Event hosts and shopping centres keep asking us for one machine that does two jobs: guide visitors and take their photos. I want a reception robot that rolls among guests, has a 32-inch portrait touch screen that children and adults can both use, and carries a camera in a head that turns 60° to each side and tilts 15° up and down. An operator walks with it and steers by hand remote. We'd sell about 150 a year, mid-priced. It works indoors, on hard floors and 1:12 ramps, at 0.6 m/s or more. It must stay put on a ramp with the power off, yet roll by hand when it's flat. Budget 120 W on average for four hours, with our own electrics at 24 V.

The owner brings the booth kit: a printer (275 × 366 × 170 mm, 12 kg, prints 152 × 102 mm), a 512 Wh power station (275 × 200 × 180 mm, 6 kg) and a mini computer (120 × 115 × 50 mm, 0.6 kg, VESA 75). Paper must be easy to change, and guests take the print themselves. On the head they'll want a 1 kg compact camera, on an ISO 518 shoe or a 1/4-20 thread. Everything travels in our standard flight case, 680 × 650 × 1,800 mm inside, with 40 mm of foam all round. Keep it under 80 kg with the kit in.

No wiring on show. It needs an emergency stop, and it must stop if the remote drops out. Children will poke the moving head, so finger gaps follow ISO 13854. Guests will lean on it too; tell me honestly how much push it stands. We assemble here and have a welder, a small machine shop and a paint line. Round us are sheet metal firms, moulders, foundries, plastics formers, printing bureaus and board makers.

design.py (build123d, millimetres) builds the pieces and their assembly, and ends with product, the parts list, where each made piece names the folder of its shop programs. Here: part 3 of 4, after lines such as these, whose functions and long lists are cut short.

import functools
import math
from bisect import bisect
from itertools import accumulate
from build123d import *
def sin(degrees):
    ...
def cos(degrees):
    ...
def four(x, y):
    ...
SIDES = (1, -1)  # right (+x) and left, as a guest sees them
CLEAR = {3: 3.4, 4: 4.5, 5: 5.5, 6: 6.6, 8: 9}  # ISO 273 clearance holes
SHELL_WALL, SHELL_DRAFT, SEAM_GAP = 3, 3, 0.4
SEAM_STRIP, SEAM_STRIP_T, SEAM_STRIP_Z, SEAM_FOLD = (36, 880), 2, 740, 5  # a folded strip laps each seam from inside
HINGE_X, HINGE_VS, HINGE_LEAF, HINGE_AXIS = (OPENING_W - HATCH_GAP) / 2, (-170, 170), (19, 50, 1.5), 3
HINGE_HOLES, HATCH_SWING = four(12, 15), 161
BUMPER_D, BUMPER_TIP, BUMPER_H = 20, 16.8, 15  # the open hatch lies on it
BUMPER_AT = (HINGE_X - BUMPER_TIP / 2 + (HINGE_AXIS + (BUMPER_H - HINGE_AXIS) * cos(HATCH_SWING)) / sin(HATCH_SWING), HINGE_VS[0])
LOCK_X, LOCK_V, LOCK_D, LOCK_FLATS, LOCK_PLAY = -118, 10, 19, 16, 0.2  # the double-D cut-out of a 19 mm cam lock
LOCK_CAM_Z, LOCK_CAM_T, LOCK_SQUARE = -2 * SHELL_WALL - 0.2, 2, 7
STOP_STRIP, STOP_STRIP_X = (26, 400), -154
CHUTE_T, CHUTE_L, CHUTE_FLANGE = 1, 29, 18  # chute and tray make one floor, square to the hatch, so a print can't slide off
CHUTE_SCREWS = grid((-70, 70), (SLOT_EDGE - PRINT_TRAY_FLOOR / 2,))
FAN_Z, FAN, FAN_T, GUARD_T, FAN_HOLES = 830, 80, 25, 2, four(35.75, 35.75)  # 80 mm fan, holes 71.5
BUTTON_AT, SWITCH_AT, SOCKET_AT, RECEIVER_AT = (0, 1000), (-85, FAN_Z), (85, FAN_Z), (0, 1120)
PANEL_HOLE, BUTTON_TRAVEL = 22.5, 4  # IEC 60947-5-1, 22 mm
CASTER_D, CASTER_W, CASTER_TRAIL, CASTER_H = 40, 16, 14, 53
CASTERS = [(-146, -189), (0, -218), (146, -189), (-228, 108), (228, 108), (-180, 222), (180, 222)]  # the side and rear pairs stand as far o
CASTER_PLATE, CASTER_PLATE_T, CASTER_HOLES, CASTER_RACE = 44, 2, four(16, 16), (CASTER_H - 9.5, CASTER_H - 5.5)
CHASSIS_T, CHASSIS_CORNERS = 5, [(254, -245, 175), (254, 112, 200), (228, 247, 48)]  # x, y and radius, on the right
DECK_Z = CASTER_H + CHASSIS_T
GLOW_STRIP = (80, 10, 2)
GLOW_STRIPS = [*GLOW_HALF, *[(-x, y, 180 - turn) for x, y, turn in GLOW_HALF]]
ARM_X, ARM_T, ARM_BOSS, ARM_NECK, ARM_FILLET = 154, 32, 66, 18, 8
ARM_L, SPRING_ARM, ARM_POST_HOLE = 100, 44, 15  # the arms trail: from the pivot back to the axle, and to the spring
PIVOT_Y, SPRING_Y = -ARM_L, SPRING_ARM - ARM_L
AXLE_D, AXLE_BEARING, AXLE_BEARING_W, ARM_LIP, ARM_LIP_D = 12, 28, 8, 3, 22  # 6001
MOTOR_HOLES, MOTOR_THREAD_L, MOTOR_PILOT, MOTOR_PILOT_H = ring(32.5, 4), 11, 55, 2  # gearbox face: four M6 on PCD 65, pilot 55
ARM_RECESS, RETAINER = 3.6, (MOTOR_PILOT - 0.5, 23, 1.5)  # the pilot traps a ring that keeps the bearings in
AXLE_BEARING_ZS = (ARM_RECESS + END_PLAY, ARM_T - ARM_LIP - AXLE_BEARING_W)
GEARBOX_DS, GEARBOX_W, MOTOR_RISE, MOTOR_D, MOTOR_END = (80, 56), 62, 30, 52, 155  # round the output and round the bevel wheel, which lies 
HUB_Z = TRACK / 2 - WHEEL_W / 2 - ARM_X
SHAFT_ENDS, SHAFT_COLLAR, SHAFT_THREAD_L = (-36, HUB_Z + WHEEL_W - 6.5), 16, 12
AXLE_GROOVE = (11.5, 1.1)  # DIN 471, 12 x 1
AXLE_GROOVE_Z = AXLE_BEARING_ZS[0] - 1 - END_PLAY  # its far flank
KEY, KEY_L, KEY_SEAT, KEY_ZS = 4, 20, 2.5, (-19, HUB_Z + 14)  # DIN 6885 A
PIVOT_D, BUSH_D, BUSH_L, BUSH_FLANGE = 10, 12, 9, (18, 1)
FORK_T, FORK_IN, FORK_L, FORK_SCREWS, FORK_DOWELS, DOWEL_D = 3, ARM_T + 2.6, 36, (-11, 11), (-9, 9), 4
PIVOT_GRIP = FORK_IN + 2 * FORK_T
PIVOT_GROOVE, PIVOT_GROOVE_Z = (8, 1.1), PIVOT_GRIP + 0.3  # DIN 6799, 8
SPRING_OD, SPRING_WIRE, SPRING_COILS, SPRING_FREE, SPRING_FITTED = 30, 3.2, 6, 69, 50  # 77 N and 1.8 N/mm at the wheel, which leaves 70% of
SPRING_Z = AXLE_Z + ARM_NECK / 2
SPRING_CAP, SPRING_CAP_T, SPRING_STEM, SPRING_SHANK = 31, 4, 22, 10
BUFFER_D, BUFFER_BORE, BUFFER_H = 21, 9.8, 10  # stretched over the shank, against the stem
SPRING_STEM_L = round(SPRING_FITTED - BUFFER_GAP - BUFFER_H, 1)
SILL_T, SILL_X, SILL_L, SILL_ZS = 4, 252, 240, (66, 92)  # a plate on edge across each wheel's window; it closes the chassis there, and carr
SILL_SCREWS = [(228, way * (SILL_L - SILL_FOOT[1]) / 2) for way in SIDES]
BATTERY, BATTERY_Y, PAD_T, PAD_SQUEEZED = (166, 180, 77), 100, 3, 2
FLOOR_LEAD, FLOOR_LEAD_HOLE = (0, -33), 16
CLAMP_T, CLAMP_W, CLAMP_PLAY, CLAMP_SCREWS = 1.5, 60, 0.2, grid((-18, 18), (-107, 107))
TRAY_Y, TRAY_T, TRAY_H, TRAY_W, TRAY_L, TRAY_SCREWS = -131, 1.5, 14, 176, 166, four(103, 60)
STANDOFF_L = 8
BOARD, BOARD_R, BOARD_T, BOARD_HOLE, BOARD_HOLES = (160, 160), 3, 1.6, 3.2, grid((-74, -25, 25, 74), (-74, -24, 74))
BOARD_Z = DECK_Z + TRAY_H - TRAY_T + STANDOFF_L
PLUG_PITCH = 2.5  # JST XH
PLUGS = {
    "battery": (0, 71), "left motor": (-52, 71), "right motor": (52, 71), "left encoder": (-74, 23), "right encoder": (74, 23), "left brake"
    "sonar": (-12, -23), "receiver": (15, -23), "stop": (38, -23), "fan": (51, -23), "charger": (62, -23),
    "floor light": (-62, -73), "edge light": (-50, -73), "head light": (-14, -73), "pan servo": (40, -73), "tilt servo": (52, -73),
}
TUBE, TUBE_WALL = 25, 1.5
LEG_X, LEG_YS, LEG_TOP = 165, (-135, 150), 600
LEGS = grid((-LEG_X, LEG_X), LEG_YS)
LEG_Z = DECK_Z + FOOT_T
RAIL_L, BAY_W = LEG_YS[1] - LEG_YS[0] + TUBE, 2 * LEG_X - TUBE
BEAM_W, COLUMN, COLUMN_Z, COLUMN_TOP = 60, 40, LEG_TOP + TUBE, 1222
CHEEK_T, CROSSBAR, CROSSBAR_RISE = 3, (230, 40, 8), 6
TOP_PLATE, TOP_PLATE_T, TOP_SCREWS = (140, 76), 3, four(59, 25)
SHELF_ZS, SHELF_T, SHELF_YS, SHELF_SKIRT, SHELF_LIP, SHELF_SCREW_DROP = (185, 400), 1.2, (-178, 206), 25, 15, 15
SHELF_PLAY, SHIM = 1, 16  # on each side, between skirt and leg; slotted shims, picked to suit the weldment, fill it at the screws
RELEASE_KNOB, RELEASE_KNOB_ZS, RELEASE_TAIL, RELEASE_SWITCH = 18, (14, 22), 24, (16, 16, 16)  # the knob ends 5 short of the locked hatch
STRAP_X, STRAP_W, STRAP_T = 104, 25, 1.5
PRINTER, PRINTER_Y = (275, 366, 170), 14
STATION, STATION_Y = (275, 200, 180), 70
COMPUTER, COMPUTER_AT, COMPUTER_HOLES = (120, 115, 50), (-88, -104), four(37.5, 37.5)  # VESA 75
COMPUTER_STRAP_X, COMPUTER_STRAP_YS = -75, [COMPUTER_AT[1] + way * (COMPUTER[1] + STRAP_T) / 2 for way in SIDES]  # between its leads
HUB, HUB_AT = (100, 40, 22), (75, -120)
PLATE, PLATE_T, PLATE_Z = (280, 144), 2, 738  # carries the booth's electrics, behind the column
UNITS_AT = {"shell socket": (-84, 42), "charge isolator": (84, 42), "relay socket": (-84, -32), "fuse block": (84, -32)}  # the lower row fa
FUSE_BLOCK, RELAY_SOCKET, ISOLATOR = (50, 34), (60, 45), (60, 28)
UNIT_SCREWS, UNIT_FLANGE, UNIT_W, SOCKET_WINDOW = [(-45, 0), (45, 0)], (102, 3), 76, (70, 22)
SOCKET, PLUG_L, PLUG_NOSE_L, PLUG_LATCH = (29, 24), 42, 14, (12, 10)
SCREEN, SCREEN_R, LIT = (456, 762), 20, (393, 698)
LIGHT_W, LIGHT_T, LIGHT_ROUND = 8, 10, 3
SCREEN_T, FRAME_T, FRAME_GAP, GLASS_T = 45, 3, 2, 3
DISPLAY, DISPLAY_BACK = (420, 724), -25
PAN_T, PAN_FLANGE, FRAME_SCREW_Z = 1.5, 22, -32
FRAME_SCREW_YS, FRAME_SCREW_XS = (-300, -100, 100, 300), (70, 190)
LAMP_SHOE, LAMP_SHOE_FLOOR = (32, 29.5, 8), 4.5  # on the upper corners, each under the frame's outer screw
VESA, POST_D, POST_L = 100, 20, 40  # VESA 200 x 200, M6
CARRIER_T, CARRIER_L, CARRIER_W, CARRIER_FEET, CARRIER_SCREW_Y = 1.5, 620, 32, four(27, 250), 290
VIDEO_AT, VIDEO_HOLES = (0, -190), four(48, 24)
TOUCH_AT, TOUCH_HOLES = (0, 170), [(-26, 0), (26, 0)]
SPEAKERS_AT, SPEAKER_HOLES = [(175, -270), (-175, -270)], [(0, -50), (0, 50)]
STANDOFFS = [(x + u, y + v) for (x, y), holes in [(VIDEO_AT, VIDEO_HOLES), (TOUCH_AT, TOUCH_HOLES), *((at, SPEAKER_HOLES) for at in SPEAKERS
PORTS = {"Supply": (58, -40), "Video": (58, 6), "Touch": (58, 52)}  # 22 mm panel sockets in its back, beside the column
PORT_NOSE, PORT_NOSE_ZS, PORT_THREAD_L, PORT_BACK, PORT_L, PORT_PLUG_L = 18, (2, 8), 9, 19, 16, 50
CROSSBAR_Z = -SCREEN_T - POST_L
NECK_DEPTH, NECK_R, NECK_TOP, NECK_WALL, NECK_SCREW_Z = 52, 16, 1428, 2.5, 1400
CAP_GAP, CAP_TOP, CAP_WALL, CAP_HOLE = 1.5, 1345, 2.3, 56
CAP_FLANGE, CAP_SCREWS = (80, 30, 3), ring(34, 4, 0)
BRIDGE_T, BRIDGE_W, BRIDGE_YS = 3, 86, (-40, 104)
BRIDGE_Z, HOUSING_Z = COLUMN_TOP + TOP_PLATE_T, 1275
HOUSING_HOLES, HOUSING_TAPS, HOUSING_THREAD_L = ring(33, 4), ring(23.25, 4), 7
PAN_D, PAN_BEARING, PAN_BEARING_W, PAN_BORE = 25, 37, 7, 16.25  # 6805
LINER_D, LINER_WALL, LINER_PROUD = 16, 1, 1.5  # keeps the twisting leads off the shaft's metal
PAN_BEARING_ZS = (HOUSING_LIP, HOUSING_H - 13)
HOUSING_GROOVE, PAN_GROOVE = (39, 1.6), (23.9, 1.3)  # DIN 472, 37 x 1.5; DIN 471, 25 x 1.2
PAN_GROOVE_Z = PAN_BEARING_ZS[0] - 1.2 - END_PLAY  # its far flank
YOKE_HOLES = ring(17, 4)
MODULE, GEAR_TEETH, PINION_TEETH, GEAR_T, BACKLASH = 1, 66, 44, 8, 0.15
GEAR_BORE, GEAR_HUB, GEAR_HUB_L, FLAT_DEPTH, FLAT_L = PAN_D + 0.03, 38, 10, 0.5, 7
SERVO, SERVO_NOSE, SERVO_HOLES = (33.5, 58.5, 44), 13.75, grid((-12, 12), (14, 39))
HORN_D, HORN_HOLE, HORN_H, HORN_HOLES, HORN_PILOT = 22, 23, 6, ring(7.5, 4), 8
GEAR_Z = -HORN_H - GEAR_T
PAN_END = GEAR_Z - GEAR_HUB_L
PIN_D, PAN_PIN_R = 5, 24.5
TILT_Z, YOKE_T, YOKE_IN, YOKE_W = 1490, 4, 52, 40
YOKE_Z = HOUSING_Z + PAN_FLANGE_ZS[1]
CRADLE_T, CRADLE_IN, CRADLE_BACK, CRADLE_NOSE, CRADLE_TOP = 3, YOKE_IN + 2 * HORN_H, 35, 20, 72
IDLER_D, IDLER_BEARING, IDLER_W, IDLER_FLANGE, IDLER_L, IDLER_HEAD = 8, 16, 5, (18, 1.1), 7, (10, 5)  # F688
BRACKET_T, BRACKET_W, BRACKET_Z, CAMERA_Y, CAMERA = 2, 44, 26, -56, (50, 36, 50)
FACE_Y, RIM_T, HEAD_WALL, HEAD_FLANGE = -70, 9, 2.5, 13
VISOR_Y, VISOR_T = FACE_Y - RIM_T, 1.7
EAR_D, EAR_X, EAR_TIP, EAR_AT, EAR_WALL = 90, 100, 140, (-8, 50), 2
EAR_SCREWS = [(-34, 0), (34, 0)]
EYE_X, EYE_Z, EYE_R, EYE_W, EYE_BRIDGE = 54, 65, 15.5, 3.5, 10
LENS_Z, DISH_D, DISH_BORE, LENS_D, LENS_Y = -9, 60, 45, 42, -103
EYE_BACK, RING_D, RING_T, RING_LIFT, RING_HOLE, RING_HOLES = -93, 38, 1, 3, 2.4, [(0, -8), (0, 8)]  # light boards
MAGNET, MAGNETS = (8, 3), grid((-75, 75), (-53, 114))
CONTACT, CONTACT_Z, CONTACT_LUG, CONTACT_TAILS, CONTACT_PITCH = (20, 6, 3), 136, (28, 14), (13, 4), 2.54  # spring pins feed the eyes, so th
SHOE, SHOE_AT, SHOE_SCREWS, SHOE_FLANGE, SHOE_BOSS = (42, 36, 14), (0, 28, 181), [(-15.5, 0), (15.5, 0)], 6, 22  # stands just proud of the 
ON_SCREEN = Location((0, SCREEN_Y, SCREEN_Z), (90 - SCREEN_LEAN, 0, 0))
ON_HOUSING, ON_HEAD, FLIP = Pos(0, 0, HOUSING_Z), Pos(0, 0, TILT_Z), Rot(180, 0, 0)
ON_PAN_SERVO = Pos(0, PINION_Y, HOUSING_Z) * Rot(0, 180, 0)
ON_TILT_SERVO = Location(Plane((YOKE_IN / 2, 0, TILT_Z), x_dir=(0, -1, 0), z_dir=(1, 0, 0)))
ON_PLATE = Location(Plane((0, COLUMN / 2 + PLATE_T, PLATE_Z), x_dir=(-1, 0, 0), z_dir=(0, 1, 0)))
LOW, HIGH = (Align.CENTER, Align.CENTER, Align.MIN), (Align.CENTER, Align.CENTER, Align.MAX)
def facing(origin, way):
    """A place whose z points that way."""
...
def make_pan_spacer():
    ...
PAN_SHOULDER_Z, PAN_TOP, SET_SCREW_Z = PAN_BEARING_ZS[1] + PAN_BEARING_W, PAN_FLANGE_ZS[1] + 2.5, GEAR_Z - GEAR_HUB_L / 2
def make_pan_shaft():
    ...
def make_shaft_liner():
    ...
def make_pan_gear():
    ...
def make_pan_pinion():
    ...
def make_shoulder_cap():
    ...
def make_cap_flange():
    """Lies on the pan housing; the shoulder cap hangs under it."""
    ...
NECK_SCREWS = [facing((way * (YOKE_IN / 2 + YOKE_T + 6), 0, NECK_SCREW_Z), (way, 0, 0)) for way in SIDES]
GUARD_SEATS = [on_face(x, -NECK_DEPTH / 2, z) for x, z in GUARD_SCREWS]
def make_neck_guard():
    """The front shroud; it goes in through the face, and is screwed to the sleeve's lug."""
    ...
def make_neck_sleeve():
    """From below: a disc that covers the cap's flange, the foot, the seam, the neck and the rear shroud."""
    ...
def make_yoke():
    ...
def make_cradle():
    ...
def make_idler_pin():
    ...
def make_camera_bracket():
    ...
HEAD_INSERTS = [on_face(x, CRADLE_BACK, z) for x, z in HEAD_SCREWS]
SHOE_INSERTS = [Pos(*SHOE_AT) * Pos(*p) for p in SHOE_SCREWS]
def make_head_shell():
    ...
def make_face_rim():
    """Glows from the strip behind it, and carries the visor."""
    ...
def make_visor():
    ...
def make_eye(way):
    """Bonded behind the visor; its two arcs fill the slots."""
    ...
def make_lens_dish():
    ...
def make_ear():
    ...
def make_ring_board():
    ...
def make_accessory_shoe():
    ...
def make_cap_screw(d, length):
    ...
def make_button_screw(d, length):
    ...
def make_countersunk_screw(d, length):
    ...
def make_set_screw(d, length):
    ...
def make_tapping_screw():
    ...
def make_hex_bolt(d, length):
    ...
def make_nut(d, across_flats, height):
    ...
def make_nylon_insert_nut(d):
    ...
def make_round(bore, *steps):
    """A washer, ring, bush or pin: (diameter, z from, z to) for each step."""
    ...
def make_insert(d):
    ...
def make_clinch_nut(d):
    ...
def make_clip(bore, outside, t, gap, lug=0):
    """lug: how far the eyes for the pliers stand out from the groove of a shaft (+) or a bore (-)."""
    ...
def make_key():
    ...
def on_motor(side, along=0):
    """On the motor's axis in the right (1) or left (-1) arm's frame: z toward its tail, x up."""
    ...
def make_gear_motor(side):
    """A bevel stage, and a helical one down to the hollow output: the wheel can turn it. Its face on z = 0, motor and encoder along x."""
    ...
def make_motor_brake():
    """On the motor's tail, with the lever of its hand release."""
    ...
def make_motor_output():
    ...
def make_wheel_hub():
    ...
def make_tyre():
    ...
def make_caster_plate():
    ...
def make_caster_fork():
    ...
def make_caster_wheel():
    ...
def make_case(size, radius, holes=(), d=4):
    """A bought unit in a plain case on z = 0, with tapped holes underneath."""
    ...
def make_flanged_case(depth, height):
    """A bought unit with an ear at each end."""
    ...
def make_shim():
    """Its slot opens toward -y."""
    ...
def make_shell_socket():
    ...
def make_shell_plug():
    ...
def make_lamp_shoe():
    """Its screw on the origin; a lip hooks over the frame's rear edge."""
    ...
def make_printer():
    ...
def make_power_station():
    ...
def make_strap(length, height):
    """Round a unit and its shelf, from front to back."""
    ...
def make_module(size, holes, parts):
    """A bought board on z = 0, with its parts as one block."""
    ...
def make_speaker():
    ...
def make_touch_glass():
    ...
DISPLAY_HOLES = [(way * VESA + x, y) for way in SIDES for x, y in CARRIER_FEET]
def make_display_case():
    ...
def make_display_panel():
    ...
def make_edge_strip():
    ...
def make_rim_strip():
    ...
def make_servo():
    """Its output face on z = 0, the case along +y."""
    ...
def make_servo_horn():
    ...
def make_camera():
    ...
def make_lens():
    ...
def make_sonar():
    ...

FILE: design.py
def make_hinge_leaf(way):
    """1: the shell's leaf, with the pin; -1: the hatch's."""
    (width, length, t), axis = HINGE_LEAF, Pos(0, 0, HINGE_AXIS) * Rot(90, 0, 0)
    knuckles = [(-length / 2, -8.1), (8.1, length / 2)] if way > 0 else [(-8, 8)]
    with BuildPart() as leaf:
        with Locations((way * (width + HINGE_AXIS + 0.2) / 2, 0)):
            Box(width - HINGE_AXIS - 0.2, length, t, align=LOW)
        for low, high in knuckles:
            add(axis * make_round(0, (2 * HINGE_AXIS - 0.1, low, high)))
            with Locations((way * 2.5, (low + high) / 2)):
                Box(3, high - low, t, align=LOW)
        if way > 0:
            add(axis * make_round(0, (3, -length / 2, length / 2)))
        else:
            through([(0, 0)], 3.1, axis)
        through([p for p in HINGE_HOLES if p[0] * way > 0], CLEAR[4])
    return leaf.part


def make_hatch_bumper():
    with BuildPart() as bumper:
        Cone(BUMPER_TIP / 2, BUMPER_D / 2, BUMPER_H, align=HIGH)
    return bumper.part


def make_brake_release():
    low, high = RELEASE_KNOB_ZS
    return make_round(0, (RELEASE_KNOB, low, high), (6, low - 12, low), (14, 0, low - 12), (8, -RELEASE_TAIL, 0))


def make_release_switch():
    with BuildPart() as switch:
        add(make_case(RELEASE_SWITCH, 2))
        through([(0, 0)], 8, reach=RELEASE_TAIL)
    return switch.part


def make_port_socket():
    """Its flange on z = 0; the lead leaves its back sideways."""
    return make_round(0, (PORT_NOSE, *PORT_NOSE_ZS), (26, 0, PORT_NOSE_ZS[0]), (22, -PORT_THREAD_L, 0), (PORT_BACK, -PORT_L, -PORT_THREAD_L))


def make_port_plug():
    """Its long collar screws on the socket's nose."""
    low, high = PORT_NOSE_ZS
    with BuildPart() as plug:
        add(make_round(0, (22, low + 0.5, PORT_PLUG_L - 10), (12, PORT_PLUG_L - 10, PORT_PLUG_L)))
        drill([(0, 0, high)], PORT_NOSE, high)
    return plug.part


def make_contact():
    """Either half, mated: its face on z = 0, four solder tails behind."""
    with BuildPart() as contact:
        with BuildSketch():
            SlotOverall(*CONTACT[:2])
        extrude(amount=-CONTACT[2])
        with GridLocations(CONTACT_PITCH, 0, 4, 1):
            Cylinder(0.4, CONTACT[2] + 1.5, align=HIGH)
    return contact.part


def make_lock_barrel():
    with BuildPart() as barrel:
        Cylinder(11.5, 3, align=LOW)
        extrude(double_d(), -2 * SHELL_WALL - 0.1)
        through([(0, 0)], 12)
    return barrel.part


def make_lock_plug():
    with BuildPart() as plug:
        add(make_round(0, (11.9, LOCK_CAM_Z, 3.05), (15, 3.05, 4)))
        with Locations((0, 0, LOCK_CAM_Z)):
            Box(LOCK_SQUARE, LOCK_SQUARE, LOCK_CAM_T - 0.2, align=HIGH)
        with Locations((0, 0, 4)):  # keyway
            Box(2, 8, 4, align=HIGH, mode=Mode.SUBTRACT)
        drill([(0, 0)], 4, 7, Pos(0, 0, LOCK_CAM_Z - LOCK_CAM_T) * FLIP)
    return plug.part


def make_lock_cam():
    with BuildPart() as cam:
        with BuildSketch():
            with Locations((-14, 0)):
                SlotOverall(46, 16)
            Rectangle(LOCK_SQUARE + 0.05, LOCK_SQUARE + 0.05, mode=Mode.SUBTRACT)
        extrude(amount=-LOCK_CAM_T)
    return cam.part


def make_stop_head():
    with BuildPart() as head:
        add(make_round(0, (40, 14 + BUTTON_TRAVEL, 30)))
        fillet(head.edges().group_by(Axis.Z)[-1], 7)
        add(make_round(0, (13.9, 0, 14 + BUTTON_TRAVEL)))
    return head.part


def make_stop_body():
    with BuildPart() as body:
        add(make_round(0, (30, 0, 14), (22, -12, 0), (19, -42, -12)))
        drill([(0, 0, 14)], 14, 14 + BUTTON_TRAVEL)
    return body.part


def make_fan():
    with BuildPart() as fan:
        with BuildSketch():
            RectangleRounded(FAN, FAN, 4)
            Circle(FAN / 2 - 2, mode=Mode.SUBTRACT)
        extrude(amount=-FAN_T)
        add(make_round(0, (34, -FAN_T, -2)))
        with Locations((0, 0, -FAN_T)):
            for turn in (0, 90):
                Box(FAN - 2, 4, 2, rotation=(0, 0, turn), align=LOW)
        with Locations((0, 0, -12)), PolarLocations(26, 7):
            Box(21, 20, 1.2, rotation=(40, 0, 0))
        through(FAN_HOLES, CLEAR[4], reach=FAN_T)
    return fan.part


def make_fan_guard():
    with BuildPart() as guard:
        with BuildSketch():
            RectangleRounded(FAN, FAN, 4)
            for radius in range(12, 37, 8):
                with BuildSketch(mode=Mode.SUBTRACT):
                    Circle(radius + 3)
                    Circle(radius - 3, mode=Mode.SUBTRACT)
            for turn in (0, 90):
                Rectangle(FAN, 3, rotation=turn)
        extrude(amount=GUARD_T)
        through(FAN_HOLES, CLEAR[4])
    return guard.part


if __name__ == "__main__":
    arms = [on_arm(side) for side in SIDES]
    pivots = [arm * Pos(ARM_L, 0, (ARM_T - PIVOT_GRIP) / 2) for arm in arms]
    springs = [Pos(x, y, SPRING_Z) for x, y in SPRING_HOLES]
    casters, caster_numbers = [Pos(*at) for at in CASTERS], range(1, len(CASTERS) + 1)
    shelves = [Pos(0, 0, z) for z in SHELF_ZS]
    carriers = [ON_SCREEN * Pos(way * VESA, 0, DISPLAY_BACK) * FLIP for way in SIDES]
    frame_screws = [ON_SCREEN * Rot(0, 0, turn) * screw for turn in (0, 180) for screw in FRAME_SCREWS]

    lamp_shoes = [ON_SCREEN * Location(Plane((way * FRAME_SCREW_XS[1], SCREEN[1] / 2, FRAME_SCREW_Z), x_dir=(1, 0, 0), z_dir=(0, 1, 0))) for way in SIDES]
    plain_frame_screws = [screw for screw in frame_screws if all((screw.position - shoe.position).length > 1 for shoe in lamp_shoes)]
    screen_back, screen_boards = ON_SCREEN * Pos(0, 0, -SCREEN_T), ON_SCREEN * Pos(0, 0, STANDOFF_L - SCREEN_T)
    ports = {name: screen_back * Pos(*at) * FLIP for name, at in PORTS.items()}
    servos = [ON_PAN_SERVO, ON_TILT_SERVO]
    idler = facing((-YOKE_IN / 2 - YOKE_T - IDLER_L, 0, TILT_Z), (1, 0, 0))
    idler_bearing = facing((-CRADLE_IN / 2 - CRADLE_T - IDLER_FLANGE[1], 0, TILT_Z), (1, 0, 0))
    eye_boards = [ON_HEAD * on_face(way * EYE_X, EYE_BACK + RING_LIFT + RING_T, EYE_Z) for way in SIDES]
    ears = [ON_HEAD * on_ear(side) for side in SIDES]
    ear_boards = [ear * Pos(0, 0, RING_LIFT) for ear in ears]
    shell_washers = [top_screw(-1), top_screw(1), *seam_screws(-1), *seam_screws(1)]
    units = {name: ON_PLATE * Pos(*at) for name, at in UNITS_AT.items()}
    release = shelves[1] * ON_RELEASE
    inside = Pos(0, 0, -SHELL_WALL) * FLIP
    panel = [on_back(*at) for at in (BUTTON_AT, SWITCH_AT, SOCKET_AT)]

    m3x8, m4x6, m4x10, m4x12, m5x8 = (make_button_screw(*size) for size in ((3, 8), (4, 6), (4, 10), (4, 12), (5, 8)))
    m4_nut, m4_insert, standoff, magnet = make_nylon_insert_nut(4), make_insert(4), make_round(3, (4.2, 0, STANDOFF_L)), make_round(0, (MAGNET[0], 0, MAGNET[1]))
    m5_clinch, m3x8_flush, wide_washer = make_clinch_nut(5), make_countersunk_screw(3, 8), make_round(4.3, (12, 0, 1))
    many = functools.cache(lambda make, *sizes: make(*sizes))

    assembly = Compound(children=[
        Pos(0, 0, CASTER_H) * make_chassis(),  # Chassis-1
        Pos(*FLOOR_LEAD, CASTER_H) * make_round(10, (21, -2, 0), (FLOOR_LEAD_HOLE, 0, CHASSIS_T), (18, CHASSIS_T, CHASSIS_T + 2)),  # Floor grommet-1
        *[at * many(make_caster_plate) for at in casters],  # Caster plate
        *[at * many(make_caster_fork) for at in casters],  # Caster fork
        *[at * facing((0, -CASTER_TRAIL, CASTER_D / 2), (1, 0, 0)) * many(make_caster_wheel) for at in casters],  # Caster wheel
        *[at * Pos(x, y, CASTER_H - CASTER_PLATE_T) * FLIP * m5x8 for at in casters for x, y in CASTER_HOLES],  # Caster screw, thread lock
        *[Pos(x, y, CASTER_H - GLOW_STRIP[2]) * Rot(0, 0, turn) * many(make_case, GLOW_STRIP, 1) for x, y, turn in GLOW_STRIPS],  # Floor light strip
        # drive units, right and left
        *[arm * many(make_swing_arm) for arm in arms],  # Swing arm
        *[arm * Pos(ARM_L, 0, z) * turn * many(make_round, PIVOT_D, (BUSH_D, 0, BUSH_L - 1), (BUSH_FLANGE[0], -BUSH_FLANGE[1], 0)) for arm in arms for z, turn in ((0, Rot()), (ARM_T, FLIP))],  # Pivot bush
        *[arm * Pos(0, 0, z) * many(make_round, 17.2, (AXLE_BEARING, 0, AXLE_BEARING_W)) for arm in arms for z in AXLE_BEARING_ZS],  # Wheel bearing outer ring
        *[arm * Pos(0, 0, z) * many(make_round, AXLE_D, (17.1, 0, AXLE_BEARING_W)) for arm in arms for z in AXLE_BEARING_ZS],  # Wheel bearing inner ring
        *[arm * Pos(0, 0, AXLE_BEARING_ZS[0] + AXLE_BEARING_W) * many(make_axle_spacer) for arm in arms],  # Axle spacer
        *[arm * many(make_wheel_shaft) for arm in arms],  # Wheel shaft
        *[arm * Pos(0, 0, AXLE_GROOVE_Z + 0.05) * many(make_clip, AXLE_GROOVE[0], 15, 1, 2, 3.3) for arm in arms],  # Wheel shaft circlip
        *[arm * Pos(0, 0, ARM_RECESS - RETAINER[2]) * many(make_bearing_retainer) for arm in arms],  # Bearing retainer
        *[arm * Pos(AXLE_D / 2 - KEY_SEAT, 0, z) * many(make_key) for arm in arms for z in KEY_ZS],  # Key
        arms[0] * make_gear_motor(1),  # Right gear motor-1
        arms[1] * make_gear_motor(-1),  # Left gear motor-1
        arms[0] * make_motor_output(),  # Right motor output-1
        arms[1] * make_motor_output(),  # Left motor output-1
        arms[0] * on_motor(1, MOTOR_END) * many(make_motor_brake),  # Right motor brake-1
        arms[1] * on_motor(-1, MOTOR_END) * many(make_motor_brake),  # Left motor brake-1
        *[arm * Pos(x, y, ARM_T) * many(make_cap_screw, 6, 40) for arm in arms for x, y in MOTOR_HOLES],  # Motor screw
        *[arm * Pos(0, 0, HUB_Z) * many(make_wheel_hub) for arm in arms],  # Wheel hub
        *[arm * Pos(0, 0, HUB_Z) * many(make_tyre) for arm in arms],  # Tyre
        *[arm * Pos(0, 0, SHAFT_ENDS[1] + 0.5) * many(make_round, 5.3, (20, 0, 1.5)) for arm in arms],  # Wheel washer
        *[arm * Pos(0, 0, SHAFT_ENDS[1] + 2) * many(make_button_screw, 5, 12) for arm in arms],  # Wheel screw, thread lock
        *[Pos(side * (ARM_X + ARM_T / 2), PIVOT_Y, DECK_Z) * many(make_pivot_fork) for side in SIDES],  # Pivot fork
        *[Pos(x, y, DECK_Z + FORK_T) * m5_clinch for x, y in FORK_HOLES],  # Fork clinch nut
        *[Pos(x, y, CASTER_H) * many(make_round, 0, (DOWEL_D, 0, CHASSIS_T + FORK_T)) for x, y in DOWEL_HOLES],  # Fork dowel
        *[at * many(make_pivot_pin) for at in pivots],  # Pivot pin
        *[at * Pos(0, 0, PIVOT_GROOVE_Z + 0.05) * many(make_clip, PIVOT_GROOVE[0], 16, 1, 6.5) for at in pivots],  # Pivot clip
        *[Pos(x, y, CASTER_H) * FLIP * many(make_button_screw, 5, 10) for x, y in FORK_HOLES],  # Fork screw, thread lock
        *[at * many(make_spring) for at in springs],  # Wheel spring
        *[at * Pos(0, 0, SPRING_FITTED) * FLIP * many(make_spring_post) for at in springs],  # Spring post
        *[at * Pos(0, 0, SPRING_FITTED - SPRING_STEM_L) * many(make_round, BUFFER_BORE, (BUFFER_D, -BUFFER_H, 0)) for at in springs],  # Wheel buffer
        *[at * Pos(0, 0, SPRING_FITTED + SPRING_CAP_T) * many(make_hex_bolt, 6, 100) for at in springs],  # Spring bolt
        *[at * Pos(0, 0, CASTER_H - SPRING_Z) * FLIP * many(make_nylon_insert_nut, 6) for at in springs],  # Spring nut
        *[at * many(make_sill) for at in ON_SILLS],  # Sill
        *[at * Pos(x, y, DECK_Z + SILL_T) * m5x8 for at in ON_SILLS for x, y in SILL_SCREWS],  # Sill screw, thread lock
        # battery and motion board
        Pos(0, BATTERY_Y, DECK_Z) * make_case(BATTERY, 4),  # Battery-1
        Pos(0, BATTERY_Y, DECK_Z + BATTERY[2] + PAD_SQUEEZED - PAD_T) * make_battery_pad(),  # Battery pad-1
        Pos(0, BATTERY_Y, DECK_Z) * make_battery_clamp(),  # Battery clamp-1
        *[Pos(x, BATTERY_Y + y, DECK_Z + CLAMP_T) * m5x8 for x, y in CLAMP_SCREWS],  # Clamp screw
        Pos(0, TRAY_Y, DECK_Z) * make_board_tray(),  # Board tray-1
        *[Pos(x, TRAY_Y + y, DECK_Z + TRAY_T) * m5x8 for x, y in TRAY_SCREWS],  # Tray screw
        *[Pos(x, TRAY_Y + y, BOARD_Z - STANDOFF_L) * standoff for x, y in BOARD_HOLES],  # Tray standoff
        Pos(0, TRAY_Y, BOARD_Z) * make_motion_board(),  # Motion board-1
        *[Pos(x, TRAY_Y + y, BOARD_Z + BOARD_T) * m3x8 for x, y in BOARD_HOLES],  # Board screw
        # column and bay
        *[Pos(x, y, DECK_Z) * many(make_foot) for x, y in LEGS],  # Foot
        *[Pos(x, y, LEG_Z) * Rot(0, 0, 0 if x > 0 else 180) * many(make_leg) for x, y in LEGS],  # Leg
        *[Pos(way * LEG_X, LEG_YS[1] + TUBE / 2, LEG_TOP + TUBE / 2) * Rot(90, 0, 0) * many(make_side_rail) for way in SIDES],  # Side rail
        Location(Plane.YZ.offset(-BAY_W / 2)) * Pos(0, LEG_TOP + TUBE / 2) * make_beam(),  # Beam-1
        Pos(0, 0, COLUMN_Z) * make_column(),  # Column-1
        *[Location(Plane.YZ.offset(x)) * many(make_cheek) for x in (COLUMN / 2, -COLUMN / 2 - CHEEK_T)],  # Cheek
        *[ON_SCREEN * Pos(0, way * VESA, CROSSBAR_Z) * many(make_crossbar) for way in SIDES],  # Crossbar
        Pos(0, 0, COLUMN_TOP) * make_top_plate(),  # Top plate-1
        ON_PLATE * make_electrics_plate(),  # Electrics plate-1
        *[ON_PLATE * Pos(*p, -PLATE_T) * FLIP * many(make_clinch_nut, 4) for p in PLATE_NUTS],  # Plate clinch nut
        ON_PLATE * Pos(0, 0, -PLATE_T) * make_round(0, (5, 0, 12)),  # Earth stud-1
        ON_PLATE * make_round(5.3, (10, 0, 1)),  # Earth lug-1
        ON_PLATE * Pos(0, 0, 1) * make_nut(5, 8, 4.7),  # Earth nut-1
        units["shell socket"] * make_shell_socket(),  # Shell socket-1
        units["shell socket"] * Pos(0, 0, SOCKET[1]) * make_shell_plug(),  # Shell plug-1
        units["fuse block"] * make_flanged_case(*FUSE_BLOCK),  # Fuse block-1
        units["relay socket"] * make_flanged_case(*RELAY_SOCKET),  # Relay socket-1
        units["charge isolator"] * make_flanged_case(*ISOLATOR),  # Charge isolator-1
        *[ON_PLATE * Pos(*p, UNIT_FLANGE[1]) * m4x10 for p in PLATE_NUTS],  # Unit screw
        *[Pos(x, y, CASTER_H) * FLIP * many(make_cap_screw, 8, 16) for x, y in LEGS],  # Foot screw
        *[at * many(make_shelf) for at in shelves],  # Shelf
        *[at * screw * Pos(0, 0, -SHELF_T) * FLIP * m5_clinch for at in shelves for screw in SHELF_SCREWS],  # Shelf clinch nut
        *[at * screw * Pos(0, 0, SHELF_PLAY + TUBE_WALL) * m5x8 for at in shelves for screw in SHELF_SCREWS],  # Shelf screw
        *[at * screw * many(make_shim) for at in shelves for screw in SHELF_SCREWS],  # Shelf shim
        release * make_brake_release(),  # Brake release-1
        release * Pos(0, 0, -SHELF_T) * FLIP * make_nut(8, 13, 4),  # Release nut-1
        release * Pos(0, 0, -SHELF_T - 4) * FLIP * make_release_switch(),  # Release switch-1
        shelves[0] * Pos(*COMPUTER_AT) * make_case(COMPUTER, 12, COMPUTER_HOLES),  # Computer-1
        shelves[0] * Pos(COMPUTER_STRAP_X, COMPUTER_AT[1]) * make_strap(*COMPUTER[1:]),  # Computer strap-1
        shelves[0] * Pos(*HUB_AT) * make_case(HUB, 4),  # USB hub-1
        shelves[0] * Pos(0, STATION_Y) * make_power_station(),  # Power station-1
        *[shelves[0] * Pos(way * STRAP_X, STATION_Y) * many(make_strap, *STATION[1:]) for way in SIDES],  # Station strap
        shelves[1] * Pos(0, PRINTER_Y) * make_printer(),  # Printer-1
        *[shelves[1] * Pos(way * STRAP_X, PRINTER_Y) * many(make_strap, *PRINTER[1:]) for way in SIDES],  # Printer strap
        # shell
        Location() * make_front_shell(),  # Front shell-1
        Location() * make_rear_shell(),  # Rear shell-1
        *[on_seam(way) * many(make_seam_strip) for way in SIDES],  # Seam strip
        *[on_seam(way) * at * Pos(0, 0, -SEAM_STRIP_T) * FLIP * many(make_clinch_nut, 4) for way in SIDES for at in STRIP_NUTS],  # Seam clinch nut
        *[at * wide_washer for at in shell_washers],  # Shell washer
        *[at * Pos(0, 0, 1) * m4x10 for at in shell_washers],  # Shell screw
        on_sonar() * make_sonar(),  # Ultrasonic sensor-1
        *[at * Pos(0, 0, 0.05) * m3x8 for at in sonar_screws()],  # Sensor screw
        ON_HATCH * make_hatch(),  # Hatch-1
        ON_HATCH * Pos(STOP_STRIP_X, 0, -SHELL_WALL) * make_hatch_stop(),  # Hatch stop-1
        *[at * many(make_hinge_leaf, 1) for at in HINGES],  # Fixed hinge leaf
        *[at * many(make_hinge_leaf, -1) for at in HINGES],  # Moving hinge leaf
        *[at * Pos(0, 0, HINGE_LEAF[2]) * m4x12 for at in HINGE_SCREWS],  # Hinge screw
        *[at * inside * m4_nut for at in HINGE_SCREWS],  # Hinge nut
        ON_HATCH * Pos(0, 0, -SHELL_WALL) * make_print_chute(),  # Print chute-1
        ON_HATCH * make_print_tray(),  # Print tray-1
        *[ON_HATCH * at * m4_insert for at in TRAY_INSERTS],  # Print tray insert
        *[ON_HATCH * Pos(*p, -CHUTE_T) * inside * m4x10 for p in CHUTE_SCREWS],  # Chute screw
        ON_HATCH * Pos(*BUMPER_AT) * FLIP * make_hatch_bumper(),  # Hatch bumper-1
        ON_LOCK * make_lock_barrel(),  # Lock barrel-1
        ON_LOCK * inside * make_nut(LOCK_D, 22, 2.8),  # Lock nut-1
        ON_LOCK * make_lock_plug(),  # Lock plug-1
        ON_LOCK * Pos(0, 0, LOCK_CAM_Z) * make_lock_cam(),  # Lock cam-1
        ON_LOCK * Pos(0, 0, LOCK_CAM_Z - LOCK_CAM_T) * FLIP * wide_washer,  # Lock washer-1
        ON_LOCK * Pos(0, 0, LOCK_CAM_Z - LOCK_CAM_T - 1) * FLIP * m4x6,  # Lock screw-1
        panel[0] * make_stop_body(),  # Emergency stop switch-1
        panel[0] * make_stop_head(),  # Emergency stop button-1
        panel[1] * make_round(0, (18, 2, 5), (26, 0, 2), (22, -12, 0), (19, -34, -12)),  # Main switch-1
        panel[2] * make_round(0, (24, 2, 8), (27, 0, 2), (22, -12, 0), (17, -24, -12)),  # Charge socket-1
        *[at * Pos(0, 0, -wall) * FLIP * many(make_nut, 22, 27, 4) for places, wall in ((panel, SHELL_WALL), (ports.values(), PAN_T)) for at in places],  # Panel nut
        on_back(0, FAN_Z) * Pos(0, 0, -SHELL_WALL) * make_fan(),  # Fan-1
        on_back(0, FAN_Z) * Pos(0, 0, -FAN_T) * inside * make_fan_guard(),  # Fan guard-1
        *[on_back(0, FAN_Z) * Pos(*p) * many(make_button_screw, 4, 40) for p in FAN_HOLES],  # Fan screw
        *[on_back(0, FAN_Z) * Pos(*p, -FAN_T - GUARD_T) * inside * m4_nut for p in FAN_HOLES],  # Fan nut
        on_back(*RECEIVER_AT) * inside * make_case((26, 46, 14), 3),  # Radio receiver-1
        # screen unit
        ON_SCREEN * make_touch_glass(),  # Touch glass-1
        ON_SCREEN * make_display_case(),  # Display case-1
        ON_SCREEN * make_display_panel(),  # Display panel-1
        *[at * many(make_display_carrier) for at in carriers],  # Display carrier
        *[at * Pos(x, y, CARRIER_T) * m4x6 for at in carriers for x, y in CARRIER_FEET],  # Display screw
        *[at * Pos(0, way * VESA, CARRIER_H - CARRIER_T) * FLIP * many(make_clinch_nut, 6) for at in carriers for way in SIDES],  # Mount clinch nut
        *[at * Pos(0, way * CARRIER_SCREW_Y, CARRIER_H - CARRIER_T) * FLIP * many(make_clinch_nut, 4) for at in carriers for way in SIDES],  # Carrier clinch nut
        screen_back * make_screen_pan(),  # Screen pan-1
        *[screen_back * Pos(*p) * FLIP * m4x6 for p in four(VESA, CARRIER_SCREW_Y)],  # Screen pan screw
        *[screen_back * Pos(*p) * standoff for p in STANDOFFS],  # Screen standoff
        screen_boards * Pos(*VIDEO_AT) * make_module((106, 58), VIDEO_HOLES, (84, 50, 9)),  # Video board-1
        screen_boards * Pos(*TOUCH_AT) * make_module((62, 30), TOUCH_HOLES, (40, 24, 6)),  # Touch board-1
        *[screen_boards * Pos(*at) * many(make_speaker) for at in SPEAKERS_AT],  # Speaker
        *[screen_boards * Pos(*p, BOARD_T) * m3x8 for p in STANDOFFS],  # Module screw
        ports["Supply"] * many(make_port_socket),  # Supply socket-1
        ports["Supply"] * many(make_port_plug),  # Supply plug-1
        ports["Video"] * many(make_port_socket),  # Video socket-1
        ports["Video"] * many(make_port_plug),  # Video plug-1
        ports["Touch"] * many(make_port_socket),  # Touch socket-1
        ports["Touch"] * many(make_port_plug),  # Touch plug-1
        *[at * Pos(0, 0, -FRAME_T - PAN_T) * FLIP * many(make_clinch_nut, 3) for at in frame_screws],  # Frame clinch nut
        *[ON_SCREEN * Rot(0, 0, turn) * many(make_screen_frame) for turn in (0, 180)],  # Screen frame
        *[at * m3x8_flush for at in plain_frame_screws],  # Frame screw
        *[at * many(make_lamp_shoe) for at in lamp_shoes],  # Lamp shoe
        *[at * Pos(0, 0, LAMP_SHOE_FLOOR) * many(make_countersunk_screw, 3, 12) for at in lamp_shoes],  # Lamp shoe screw
        ON_SCREEN * make_edge_light(),  # Edge light-1
        ON_SCREEN * Pos(0, 0, -LIGHT_T) * make_edge_strip(),  # Edge light strip-1
        *[ON_SCREEN * Pos(*p, CROSSBAR_Z) * many(make_screen_post) for p in four(VESA, VESA)],  # Screen post
        *[ON_SCREEN * Pos(*p, CROSSBAR_Z - CROSSBAR[2]) * FLIP * many(make_cap_screw, 6, 55) for p in four(VESA, VESA)],  # Screen screw
        # pan unit
        Pos(0, 0, BRIDGE_Z) * make_pan_bridge(),  # Pan bridge-1
        *[Pos(x, y, BRIDGE_Z + BRIDGE_T) * m5_clinch for x, y in TOP_SCREWS],  # Bridge clinch nut
        *[Pos(0, 0, BRIDGE_Z) * on_tongue(side) * Pos(0, 0, -BRIDGE_T) * FLIP * many(make_clinch_nut, 4) for side in (-1, 1)],  # Tongue clinch nut
        *[Pos(x, y, COLUMN_TOP) * FLIP * m5x8 for x, y in TOP_SCREWS],  # Bridge screw
        ON_HOUSING * make_pan_housing(),  # Pan housing-1
        *[ON_HOUSING * Pos(x, y, -BRIDGE_T) * FLIP * m4x10 for x, y in HOUSING_HOLES],  # Housing screw
        *[ON_HOUSING * Pos(0, 0, z) * many(make_round, 28.9, (PAN_BEARING, 0, PAN_BEARING_W)) for z in PAN_BEARING_ZS],  # Pan bearing outer ring
        *[ON_HOUSING * Pos(0, 0, z) * many(make_round, PAN_D, (28.8, 0, PAN_BEARING_W)) for z in PAN_BEARING_ZS],  # Pan bearing inner ring
        ON_HOUSING * Pos(0, 0, PAN_BEARING_ZS[0] + PAN_BEARING_W) * make_pan_spacer(),  # Pan spacer-1
        ON_HOUSING * Pos(0, 0, HOUSING_GROOVE_Z + 0.05) * make_clip(32.5, HOUSING_GROOVE[0], 1.5, 7, -5.4),  # Housing circlip-1
        Pos(0, 0, CAP_TOP) * make_cap_flange(),  # Cap flange-1
        Location() * make_shoulder_cap(),  # Shoulder cap-1
        *[Pos(x, y, CAP_TOP - CAP_WALL) * FLIP * m4x6 for x, y in CAP_SCREWS],  # Cap screw
        *[Pos(x, y, CAP_TOP + CAP_FLANGE[2]) * m3x8 for x, y in HOUSING_TAPS],  # Flange screw
        ON_HOUSING * make_pan_shaft(),  # Pan shaft-1
        ON_HOUSING * Pos(0, 0, PAN_END - LINER_PROUD) * make_shaft_liner(),  # Shaft liner-1
        ON_HOUSING * Pos(0, 0, PAN_GROOVE_Z + 0.05) * make_clip(PAN_GROOVE[0], 28.6, 1.2, 3, 4.4),  # Pan shaft circlip-1
        ON_HOUSING * Pos(0, 0, GEAR_Z) * make_pan_gear(),  # Pan gear-1
        ON_HOUSING * facing((0, FLAT_DEPTH - PAN_D / 2 - 6, SET_SCREW_Z), (0, -1, 0)) * make_set_screw(5, 6),  # Gear set screw, thread lock-1
        ON_HOUSING * Pos(0, -PAN_PIN_R, GEAR_Z + 1.5) * make_round(0, (PIN_D, 0, 12)),  # Pan stop pin-1
        *[at * many(make_servo) for at in servos],  # Servo
        *[at * many(make_servo_horn) for at in servos],  # Servo horn
        *[ON_PAN_SERVO * Pos(x, y, BRIDGE_T) * m3x8 for x, y in SERVO_HOLES],  # Pan servo screw
        *[ON_TILT_SERVO * Pos(x, y, YOKE_T) * m3x8_flush for x, y in SERVO_HOLES],  # Tilt servo screw
        ON_PAN_SERVO * Pos(0, 0, HORN_H) * make_pan_pinion(),  # Pan pinion-1
        *[ON_PAN_SERVO * Pos(x, y, HORN_H + GEAR_T) * many(make_button_screw, 3, 12) for x, y in HORN_HOLES],  # Pinion screw, thread lock
        # tilt unit
        Pos(0, 0, YOKE_Z) * make_yoke(),  # Yoke-1
        *[Pos(x, y, YOKE_Z + YOKE_T) * m4x10 for x, y in YOKE_HOLES],  # Yoke screw, thread lock
        Location() * make_neck_sleeve(),  # Neck sleeve-1
        *[at * m4x10 for at in NECK_SCREWS],  # Neck screw
        ON_HEAD * make_neck_guard(),  # Neck guard-1
        *[ON_HEAD * at * Pos(0, 0, NECK_WALL) * many(make_tapping_screw) for at in GUARD_SEATS],  # Guard screw
        ON_HEAD * make_cradle(),  # Cradle-1
        *[ON_TILT_SERVO * Pos(x, y, HORN_H + CRADLE_T) * m3x8 for x, y in HORN_HOLES],  # Horn screw, thread lock
        idler_bearing * make_round(10.7, (IDLER_FLANGE[0], 0, IDLER_FLANGE[1]), (IDLER_BEARING, 0, IDLER_W)),  # Tilt bearing outer ring-1
        idler_bearing * make_round(IDLER_D, (10.6, 0, IDLER_W)),  # Tilt bearing inner ring-1
        idler * make_idler_pin(),  # Idler pin-1
        idler * Pos(0, 0, -IDLER_HEAD[1]) * FLIP * make_button_screw(4, 16),  # Idler screw, thread lock-1
        # head
        ON_HEAD * make_head_shell(),  # Head shell-1
        *[ON_HEAD * at * m4_insert for at in HEAD_INSERTS + SHOE_INSERTS],  # Head insert
        *[ON_HEAD * at * Pos(0, 0, CRADLE_T + BRACKET_T) * m4x12 for at in HEAD_INSERTS],  # Head screw

        ON_HEAD * Pos(*SHOE_AT) * make_accessory_shoe(),  # Accessory shoe-1
        *[ON_HEAD * at * Pos(0, 0, SHOE_FLANGE) * m4x12 for at in SHOE_INSERTS],  # Shoe screw
        ON_HEAD * make_camera_bracket(),  # Camera bracket-1
        ON_HEAD * make_camera(),  # Camera-1
        ON_HEAD * on_face(0, LENS_Y + 5, LENS_Z) * make_lens(),  # Camera lens-1
        ON_HEAD * Pos(0, CAMERA_Y, BRACKET_Z + BRACKET_T) * make_button_screw(6.35, 6.35),  # Tripod screw-1
        *[at * many(make_ear) for at in ears],  # Ear
        *[at * Pos(*p) * FLIP * many(make_insert, 3) for at in ears for p in EAR_SCREWS],  # Ear insert
        *[at * Pos(*p, -3) * FLIP * m3x8 for at in ears for p in EAR_SCREWS],  # Ear screw
        *[at * many(make_ring_board) for at in eye_boards + ear_boards],  # Ring light board
        *[at * Pos(*p) * turn * many(make_tapping_screw) for boards, turn in ((eye_boards, FLIP), (ear_boards, Pos(0, 0, RING_T))) for at in boards for p in RING_HOLES],  # Light board screw
        ON_HEAD * make_rim_strip(),  # Rim light strip-1
        *[ON_HEAD * on_face(x, FACE_Y + depth, z) * magnet for depth in (MAGNET[1], 0) for x, z in MAGNETS],  # Magnet
        ON_HEAD * ON_CONTACT * many(make_contact),  # Head contact-1
        ON_HEAD * ON_CONTACT * FLIP * many(make_contact),  # Face contact-1
        ON_HEAD * make_face_rim(),  # Face rim-1
        ON_HEAD * make_visor(),  # Visor-1
        ON_HEAD * make_eye(1),  # Right eye-1
        ON_HEAD * make_eye(-1),  # Left eye-1
        ON_HEAD * make_lens_dish(),  # Lens dish-1
    ])

    def of(name, *numbers):
        """Copies by their numbers; of("Pin", 3) with one number means Pin-1 to Pin-3."""
        return [f"{name}-{k}" for k in (range(1, numbers[0] + 1) if len(numbers) == 1 else range(numbers[0], numbers[1] + 1))]

    def one(*names, k=1):
        return [f"{name}-{k}" for name in names]

    def point(place, *offset):
        return [round(v, 3) for v in (place * Pos(*(offset or (0, 0, 0)))).position]

    def out(place, way=1):
        return [round(way * v, 6) for v in Plane(place).z_dir]

    def put(copies, way, travel):
        return {"put": copies.split("|") if isinstance(copies, str) else copies, "from": way, "travel": travel}

    def first(*copies):
        return {"put": list(copies)}

    def group(name, steps, way, travel):
        return [{"group": name, "steps": steps}, put("@" + name, way, travel)]

    def made(material, finish, *names):
        return {name: {"folder": name.lower().replace(" ", "_"), "material": material, "finish": finish} for name in names}

    def stock(what, *names, **more):
        return {name: {"bought": what, **more} for name in names}

    def unit(what, **parts):
        """The parts of one bought unit: name=(material, finish, grams, threads...)."""
        return {name.replace("_", " "): {"bought": what, "material": material, "finish": finish, "grams": grams, **({"threads": threads} if threads else {})} for name, (material, finish, grams, *threads) in parts.items()}

    def tapped(d, pitch, points, z_from, z_to, male=False):
        return [{"male": male, "d": d, "pitch": pitch, "from": [x, y, z_from], "to": [x, y, z_to]} for x, y in points]

    def lead(d, finish, *way):
        """A cable through these points; a name says which body carries those after it."""
        stops, body = [], "base"
        for item in way:
            if isinstance(item, str):
                body = item
            else:
                stops.append((body, Vector(*item)))
        heading = lambda k: (stops[min(k + 1, len(stops) - 1)][1] - stops[k][1]).normalized() + (stops[k][1] - stops[max(k - 1, 0)][1]).normalized() if 0 < k < len(stops) - 1 else stops[k + (k == 0)][1] - stops[k - (k > 0)][1]
        return {"d": d, "finish": finish, "through": [[body, [round(v, 1) for v in p], [round(v, 3) for v in heading(k).normalized()]] for k, (body, p) in enumerate(stops)]}

    def ribbon(colours, d, across, way, socket=None):
        """Cores side by side in that direction; where they start in a plug of the motion board, at its pitch."""
        beside = lambda points, by: [p if isinstance(p, str) else tuple(Vector(*p) + Vector(*across).normalized() * by) for p in points]
        places = [k - (len(colours) - 1) / 2 for k in range(len(colours))]
        return [lead(d, colour, *beside(plug(socket) if socket else [], k * PLUG_PITCH), *beside(way, k * d)) for colour, k in zip(colours, places)]

    def twin(d, across, *way, socket=None):
        return ribbon((RED, BLACK), d, across, way, socket)

    def light_lead(d, across, *way, socket=None):
        """5 V, data and ground."""
        return ribbon((RED, GREY, BLACK), d, across, way, socket)

    def plug(name):
        """Out of a plug of the motion board, upward."""
        x, y = PLUGS[name]
        return [(x, TRAY_Y + y, BOARD_Z + rise) for rise in (BOARD_T, 32)]

    def riser(x, start=175):
        """The harness rises in front of the shelves."""
        return [(x, -196, z) for z in (start, (start + 570) / 2, 570)]

    def to_socket(x, pole):
        """From the riser to the terminals of the shell's socket, through the plate's window."""
        return [(x, -150, 635), (x, -70, 700), (pole, -22, 768), (pole, COLUMN / 2 + PLATE_T, point(units["shell socket"])[2])]

    def from_station(x, side, y):
        """From the power station's panel, which faces the hatch, round a rear leg and up beside the bay."""
        return [(x, STATION_Y + STATION[1] / 2, 335 - y / 4), (x + side * 18, 203, 335 - y / 4), (side * 150, 210, 345 - y / 4), (side * 196, y + 70, 345), (side * 196, y + 10, 440), (side * 190, y, 600), (side * 165, y - 10, 665)]

    def round_plate(name, x, y):
        """Out of that unit's end, round the plate's edge and forward."""
        start = point(units[name], UNIT_W / 2, y, 18)
        return [start, (-146, 38, start[2]), (-158, 12, start[2] - 4), (-140 + y, -34, start[2] - 24), (x, -150, 635)]

    def along_shell(*way):
        """From the end of the service loop."""
        return [LOOP_END, *way]

    def strip_end(k, end):
        x, y, turn = GLOW_STRIPS[k]
        return [(x + end * (GLOW_STRIP[0] / 2 + out) * cos(turn), y + end * (GLOW_STRIP[0] / 2 + out) * sin(turn), z) for out, z in ((-3, CASTER_H - GLOW_STRIP[2]), (3, FLOOR_RUN + 3))]

    def strip_link(a, a_end, b, b_end, *between):
        ends = strip_end(a, a_end), strip_end(b, b_end)[::-1]
        way = Vector(*ends[1][0]) - Vector(*ends[0][1])
        return light_lead(1.3, (-way.Y, way.X, 0), *ends[0], *[(x, y, FLOOR_RUN) for x, y in between], *ends[1])

    def up_column(x, y, top):
        return [(x, -150, 630), (x, y - 40, 690), (x, y - 6, 745), *[(x, y, z) for z in range(800, top - 50, 80)], (x, y, top)]

    def to_port(name):
        """Beside the column, with a bight that lets the plug be drawn off."""
        return [point(ports[name], *p) for p in ((-12, 70, PORT_PLUG_L + 66), (-4, 26, PORT_PLUG_L + 62), (0, 2, PORT_PLUG_L + 30), (0, 0, PORT_PLUG_L))]

    def from_port(name, dx, dy):
        """Sideways out of the socket's back, inside the screen."""
        (x, y), z = PORTS[name], (PORT_THREAD_L + PORT_L) / 2 - SCREEN_T
        return [(x + dx * reach, y + dy * reach, z) for reach in (PORT_BACK / 2, PORT_BACK + 5)]

    def behind_display(*points):
        return [point(ON_SCREEN, *p) for p in points]

    def up_neck(x, y):
        return [(2 * x, -52, 1170), (2 * x, -54, 1218), (x, -32, 1234), (x, y - 6, 1238), (x, y, 1256), (x, y, 1310), "neck", (x, y, 1370), (x, y, 1395)]

    def in_head(*points):
        return ["head", *[point(ON_HEAD, *p) for p in points]]

    def to_eye(way):
        """From an ear's board to the head's contact, and from the face's contact to the eye's board."""
        x, tails = way * CONTACT_PITCH, CONTACT[2] + 1.5
        ear = [(way * (EAR_X + RING_LIFT), EAR_AT[0] - 3, EAR_AT[1]), (way * 86, -13, 53), (way * 60, -26, 96), (way * 16, -42, CONTACT_Z - 5), (x, FACE_Y + 15, CONTACT_Z), (x, FACE_Y + tails, CONTACT_Z)]
        eye = [(x, FACE_Y - tails, CONTACT_Z), (x, VISOR_Y - 3, CONTACT_Z), (x + 2 * way, VISOR_Y - 9, CONTACT_Z - 9), (way * 20, -79, 104), (way * 48, -71, 80), (way * (EYE_X + 3), -77, EYE_Z + 1), (way * (EYE_X + 3), EYE_BACK + RING_LIFT + RING_T, EYE_Z)]
        return light_lead(1.2, (way, 0, 2), *in_head(*ear)) + light_lead(1.2, RIGHT, *in_head(*eye))

    UP, DOWN, FRONT, REAR = [0, 0, 1], [0, 0, -1], [0, -1, 0], [0, 1, 0]
    RIGHT, LEFT = [1, 0, 0], [-1, 0, 0]
    GLASS_WAY, PAN_WAY, OUTSIDE, INSIDE = out(ON_SCREEN), out(ON_SCREEN, -1), out(ON_HATCH), out(ON_HATCH, -1)
    HANDS = [(1, "right", 1), (2, "left", -1)]
    STEEL, ALUMINIUM, SHEET, NYLON = "mild steel S235", "aluminium 6061-T6", "aluminium 5052-H32", "PA12"
    BLACK, GREY, RED = "black rubber", "grey rubber", "red rubber"
    computer_face, hub_face, printer_back = COMPUTER_AT[1] - COMPUTER[1] / 2, HUB_AT[1] - HUB[1] / 2, PRINTER_Y - PRINTER[1] / 2
    battery_face = BATTERY_Y - BATTERY[1] / 2
    LOOP_END, FLOOR_RUN = (0, 132, 915), CASTER_H - 8

    def drive_unit(k, hand, side):
        inward, outward, near, far = [-side, 0, 0], [side, 0, 0], 2 * k - 1, 2 * k
        bearing = lambda n: one("Wheel bearing outer ring", "Wheel bearing inner ring", k=n)
        return group(f"{hand} drive", [
            first(f"Swing arm-{k}"), put(f"Pivot bush-{near}", inward, 20), put(f"Pivot bush-{far}", outward, 20),
            # the outer bearing is pressed on the bare shaft by its inner ring, then into the arm by its outer ring; the inner one goes in by both rings, with arm and shaft on the anvil
            *group(f"{hand} axle", [first(f"Wheel shaft-{k}"), put(bearing(far), inward, 80)], inward, 85),
            put(f"Axle spacer-{k}", inward, 70), put(bearing(near), inward, 60), put(f"Wheel shaft circlip-{k}", inward, 50),
            put([f"Key-{near}"], FRONT, 40), put([f"Key-{far}"], FRONT, 120), put(f"Bearing retainer-{k}", inward, 50),
            *group(f"{hand} fork", [first(f"Pivot fork-{k}"), put(of("Fork clinch nut", near, far) + of("Fork dowel", near, far), UP, 35)], DOWN, 60), put(f"Pivot pin-{k}", inward, 60), put(f"Pivot clip-{k}", REAR, 130),
            put(one(f"{hand.title()} gear motor", f"{hand.title()} motor output", f"{hand.title()} motor brake"), inward, 60), put(of("Motor screw", 4 * k - 3, 4 * k), outward, 60),
            put(one("Wheel hub", "Tyre", k=k), outward, 50), put(f"Wheel washer-{k}", outward, 20), put(f"Wheel screw, thread lock-{k}", outward, 30),
        ], UP, 200) + [put(of("Fork screw, thread lock", near, far), DOWN, 65), put(f"Wheel spring-{k}", UP, 90),
                       *group(f"{hand} post", [first(f"Spring post-{k}"), put(f"Wheel buffer-{k}", DOWN, 60)], UP, 100), put(f"Spring bolt-{k}", UP, 120), put(f"Spring nut-{k}", DOWN, 60),
                       put(f"Sill-{k}", outward, 60), put(of("Sill screw, thread lock", near, far), UP, 100)]

    def shelf(k, more):
        nuts = [put(f"Shelf clinch nut-{4 * k - 3 + n}", out(screw, -1), 10) for n, screw in enumerate(SHELF_SCREWS)]
        return group(f"shelf {k}", [first(f"Shelf-{k}"), *nuts, *more], REAR, 450) + [put(f"Shelf screw-{4 * k - 3 + n}", out(screw), 45) for n, screw in enumerate(SHELF_SCREWS)] + [put(of("Shelf shim", 4 * k - 3, 4 * k), UP, 30)]

    def ear(k, side):
        outward, inward = [side, 0, 0], [-side, 0, 0]
        return [put(f"Ring light board-{k + 2}", outward, 30), put(of("Light board screw", 2 * k + 3, 2 * k + 4), outward, 30),
                *group(f"ear {k}", [first(f"Ear-{k}"), put(of("Ear insert", 2 * k - 1, 2 * k), inward, 10)], outward, 40), put(of("Ear screw", 2 * k - 1, 2 * k), inward, 15)]

    def seam_strip(k):
        nuts = [put(f"Seam clinch nut-{6 * k - 5 + n}", out(on_seam(SIDES[k - 1]) * at, -1), 10) for n, at in enumerate(STRIP_NUTS)]
        return group(f"seam strip {k}", [first(f"Seam strip-{k}"), *nuts], REAR, 40)

    def shell_fixings(*numbers):
        return [put(f"{name}-{k}", out(shell_washers[k - 1]), 25) for k in numbers for name in ("Shell washer", "Shell screw")]

    GEAR_MOTOR = "helical-bevel gear motor 24 V 60 W, 4 N m at 100 rpm, 30:1, 85% efficient, back-drivable, hollow shaft 12, suppressed, with Hall encoder and spring-applied brake 0.17 N m 5 W with hand release"
    PORT_KINDS = {"Supply": "5 poles, 5 A", "Video": "HDMI", "Touch": "USB 2.0"}

    product = {
        "name": "Wheeled photo-booth and guide robot with touch screen",
        "yearly": 150,
        "pieces": {
            **made(STEEL, "black paint", "Chassis", "Foot", "Leg", "Side rail", "Beam", "Column", "Cheek", "Crossbar", "Top plate", "Electrics plate", "Sill"),
            **made(STEEL, "zinc steel", "Pivot fork", "Pan bridge", "Cap flange", "Yoke"),
            **made("steel DC01", "zinc steel", "Battery clamp", "Board tray", "Bearing retainer"),
            **made("steel DC01", "white paint", "Shelf"),
            **made("stainless steel 304", "stainless steel", "Print chute"),
            **made("steel C45", "blackened steel", "Wheel shaft", "Pivot pin", "Idler pin", "Pan pinion"),
            **made("spring steel", "steel", "Wheel spring"),
            **made(ALUMINIUM, "aluminium", "Swing arm", "Axle spacer", "Spring post", "Screen post", "Pan housing", "Pan spacer", "Pan shaft", "Pan gear"),
            **made(ALUMINIUM, "black anodised aluminium", "Accessory shoe"),
            **made("aluminium 6063-T6", "white paint", "Screen frame"),
            **made(SHEET, "aluminium", "Cradle", "Camera bracket", "Display carrier"),
            **made(SHEET, "white paint", "Hatch", "Seam strip", "Screen pan"),
            **made("PVC", "grey plastic", "Shaft liner"),
            **made("ABS", "white plastic", "Front shell", "Rear shell", "Shoulder cap", "Hatch stop"),
            **made("acrylic", "#0c0c10 plastic", "Visor"),
            **made("acrylic", "#f4f8ff plastic", "Edge light"),
            **made("foam", "black foam", "Battery pad"),
            **made(NYLON, "white paint", "Head shell", "Neck sleeve", "Neck guard", "Print tray"),
            **made(NYLON, "black paint", "Lens dish"),
            **made(NYLON, "#f4f8ff plastic", "Face rim", "Ear", "Right eye", "Left eye"),
            **made("FR4", "green", "Motion board"),
            **made("FR4", "white", "Ring light board"),
            **unit(GEAR_MOTOR + ", right hand", Right_gear_motor=("aluminium", "dark grey paint", 1650, *tapped(6, 1, MOTOR_HOLES, 0, -MOTOR_THREAD_L)), Right_motor_output=("steel", "steel", 150),
                   Right_motor_brake=("steel", "blackened steel", 200)),
            **unit(GEAR_MOTOR + ", left hand", Left_gear_motor=("aluminium", "dark grey paint", 1650, *tapped(6, 1, MOTOR_HOLES, 0, -MOTOR_THREAD_L)), Left_motor_output=("steel", "steel", 150),
                   Left_motor_brake=("steel", "blackened steel", 200)),
            **unit("drive wheel 150 x 36, rubber on aluminium, bore 12 with keyway", Wheel_hub=("aluminium", "aluminium", 400), Tyre=("rubber", BLACK, 220)),
            **unit("swivel castor 40 x 16, plate 44 x 44, polyurethane, 30 kg", Caster_plate=("steel", "zinc steel", 45), Caster_fork=("steel", "zinc steel", 35), Caster_wheel=("TPU", "#2a2a2c plastic", 22)),
            **unit("bus servo 12 V, 272:1, 10 N m stall, 3 N m rated, 30 rpm, with magnetic encoder", Servo=("aluminium", "black plastic", 155, *tapped(3, 0.5, SERVO_HOLES, 0, -7)), Servo_horn=("aluminium", "aluminium", 10, *tapped(3, 0.5, HORN_HOLES, HORN_H, 0.2))),
            **unit("32 inch open-frame touch display 1920 x 1080, 12 V 40 W, bonded cover glass", Touch_glass=("glass", "clear", 2400), Display_case=("steel", "black paint", 3100, *tapped(4, 0.7, DISPLAY_HOLES, DISPLAY_BACK, DISPLAY_BACK + 7)), Display_panel=("glass", "#27618f plastic", 1500)),
            **unit("4K USB camera 8 MP, 5 V 2 W, with lens", Camera=("aluminium", "black paint", 270, *tapped(6.35, 1.27, [(0, CAMERA_Y)], BRACKET_Z, BRACKET_Z - 7)), Camera_lens=("glass", "#10141f plastic", 10)),
            **unit("LiFePO4 battery 24 V 15 Ah with BMS, thermistor, charge port and 20 A fuse", Battery=("ABS", "#27407a plastic", 3400)),
            **unit("portable power station 512 Wh with BMS and thermistor, DC input 11 to 30 V, 12 V and mains outlets", Power_station=("ABS", "dark grey plastic", 6000)),
            **unit("dye-sublimation photo printer, 6 inch", Printer=("ABS", "grey plastic", 12000)),
            **unit("mini computer 12 V 25 W, Wi-Fi, VESA 75", Computer=("ABS", "dark grey plastic", 600, *tapped(4, 0.7, COMPUTER_HOLES, 0, 7))),
            **unit("powered USB hub, 4 ports, 12 V", USB_hub=("ABS", "black plastic", 90)),
            **unit("video board HDMI to LVDS, 12 V 4 W, with amplifier", Video_board=("FR4", "green", 60)),
            **unit("USB touch controller board 5 V", Touch_board=("FR4", "green", 15)),
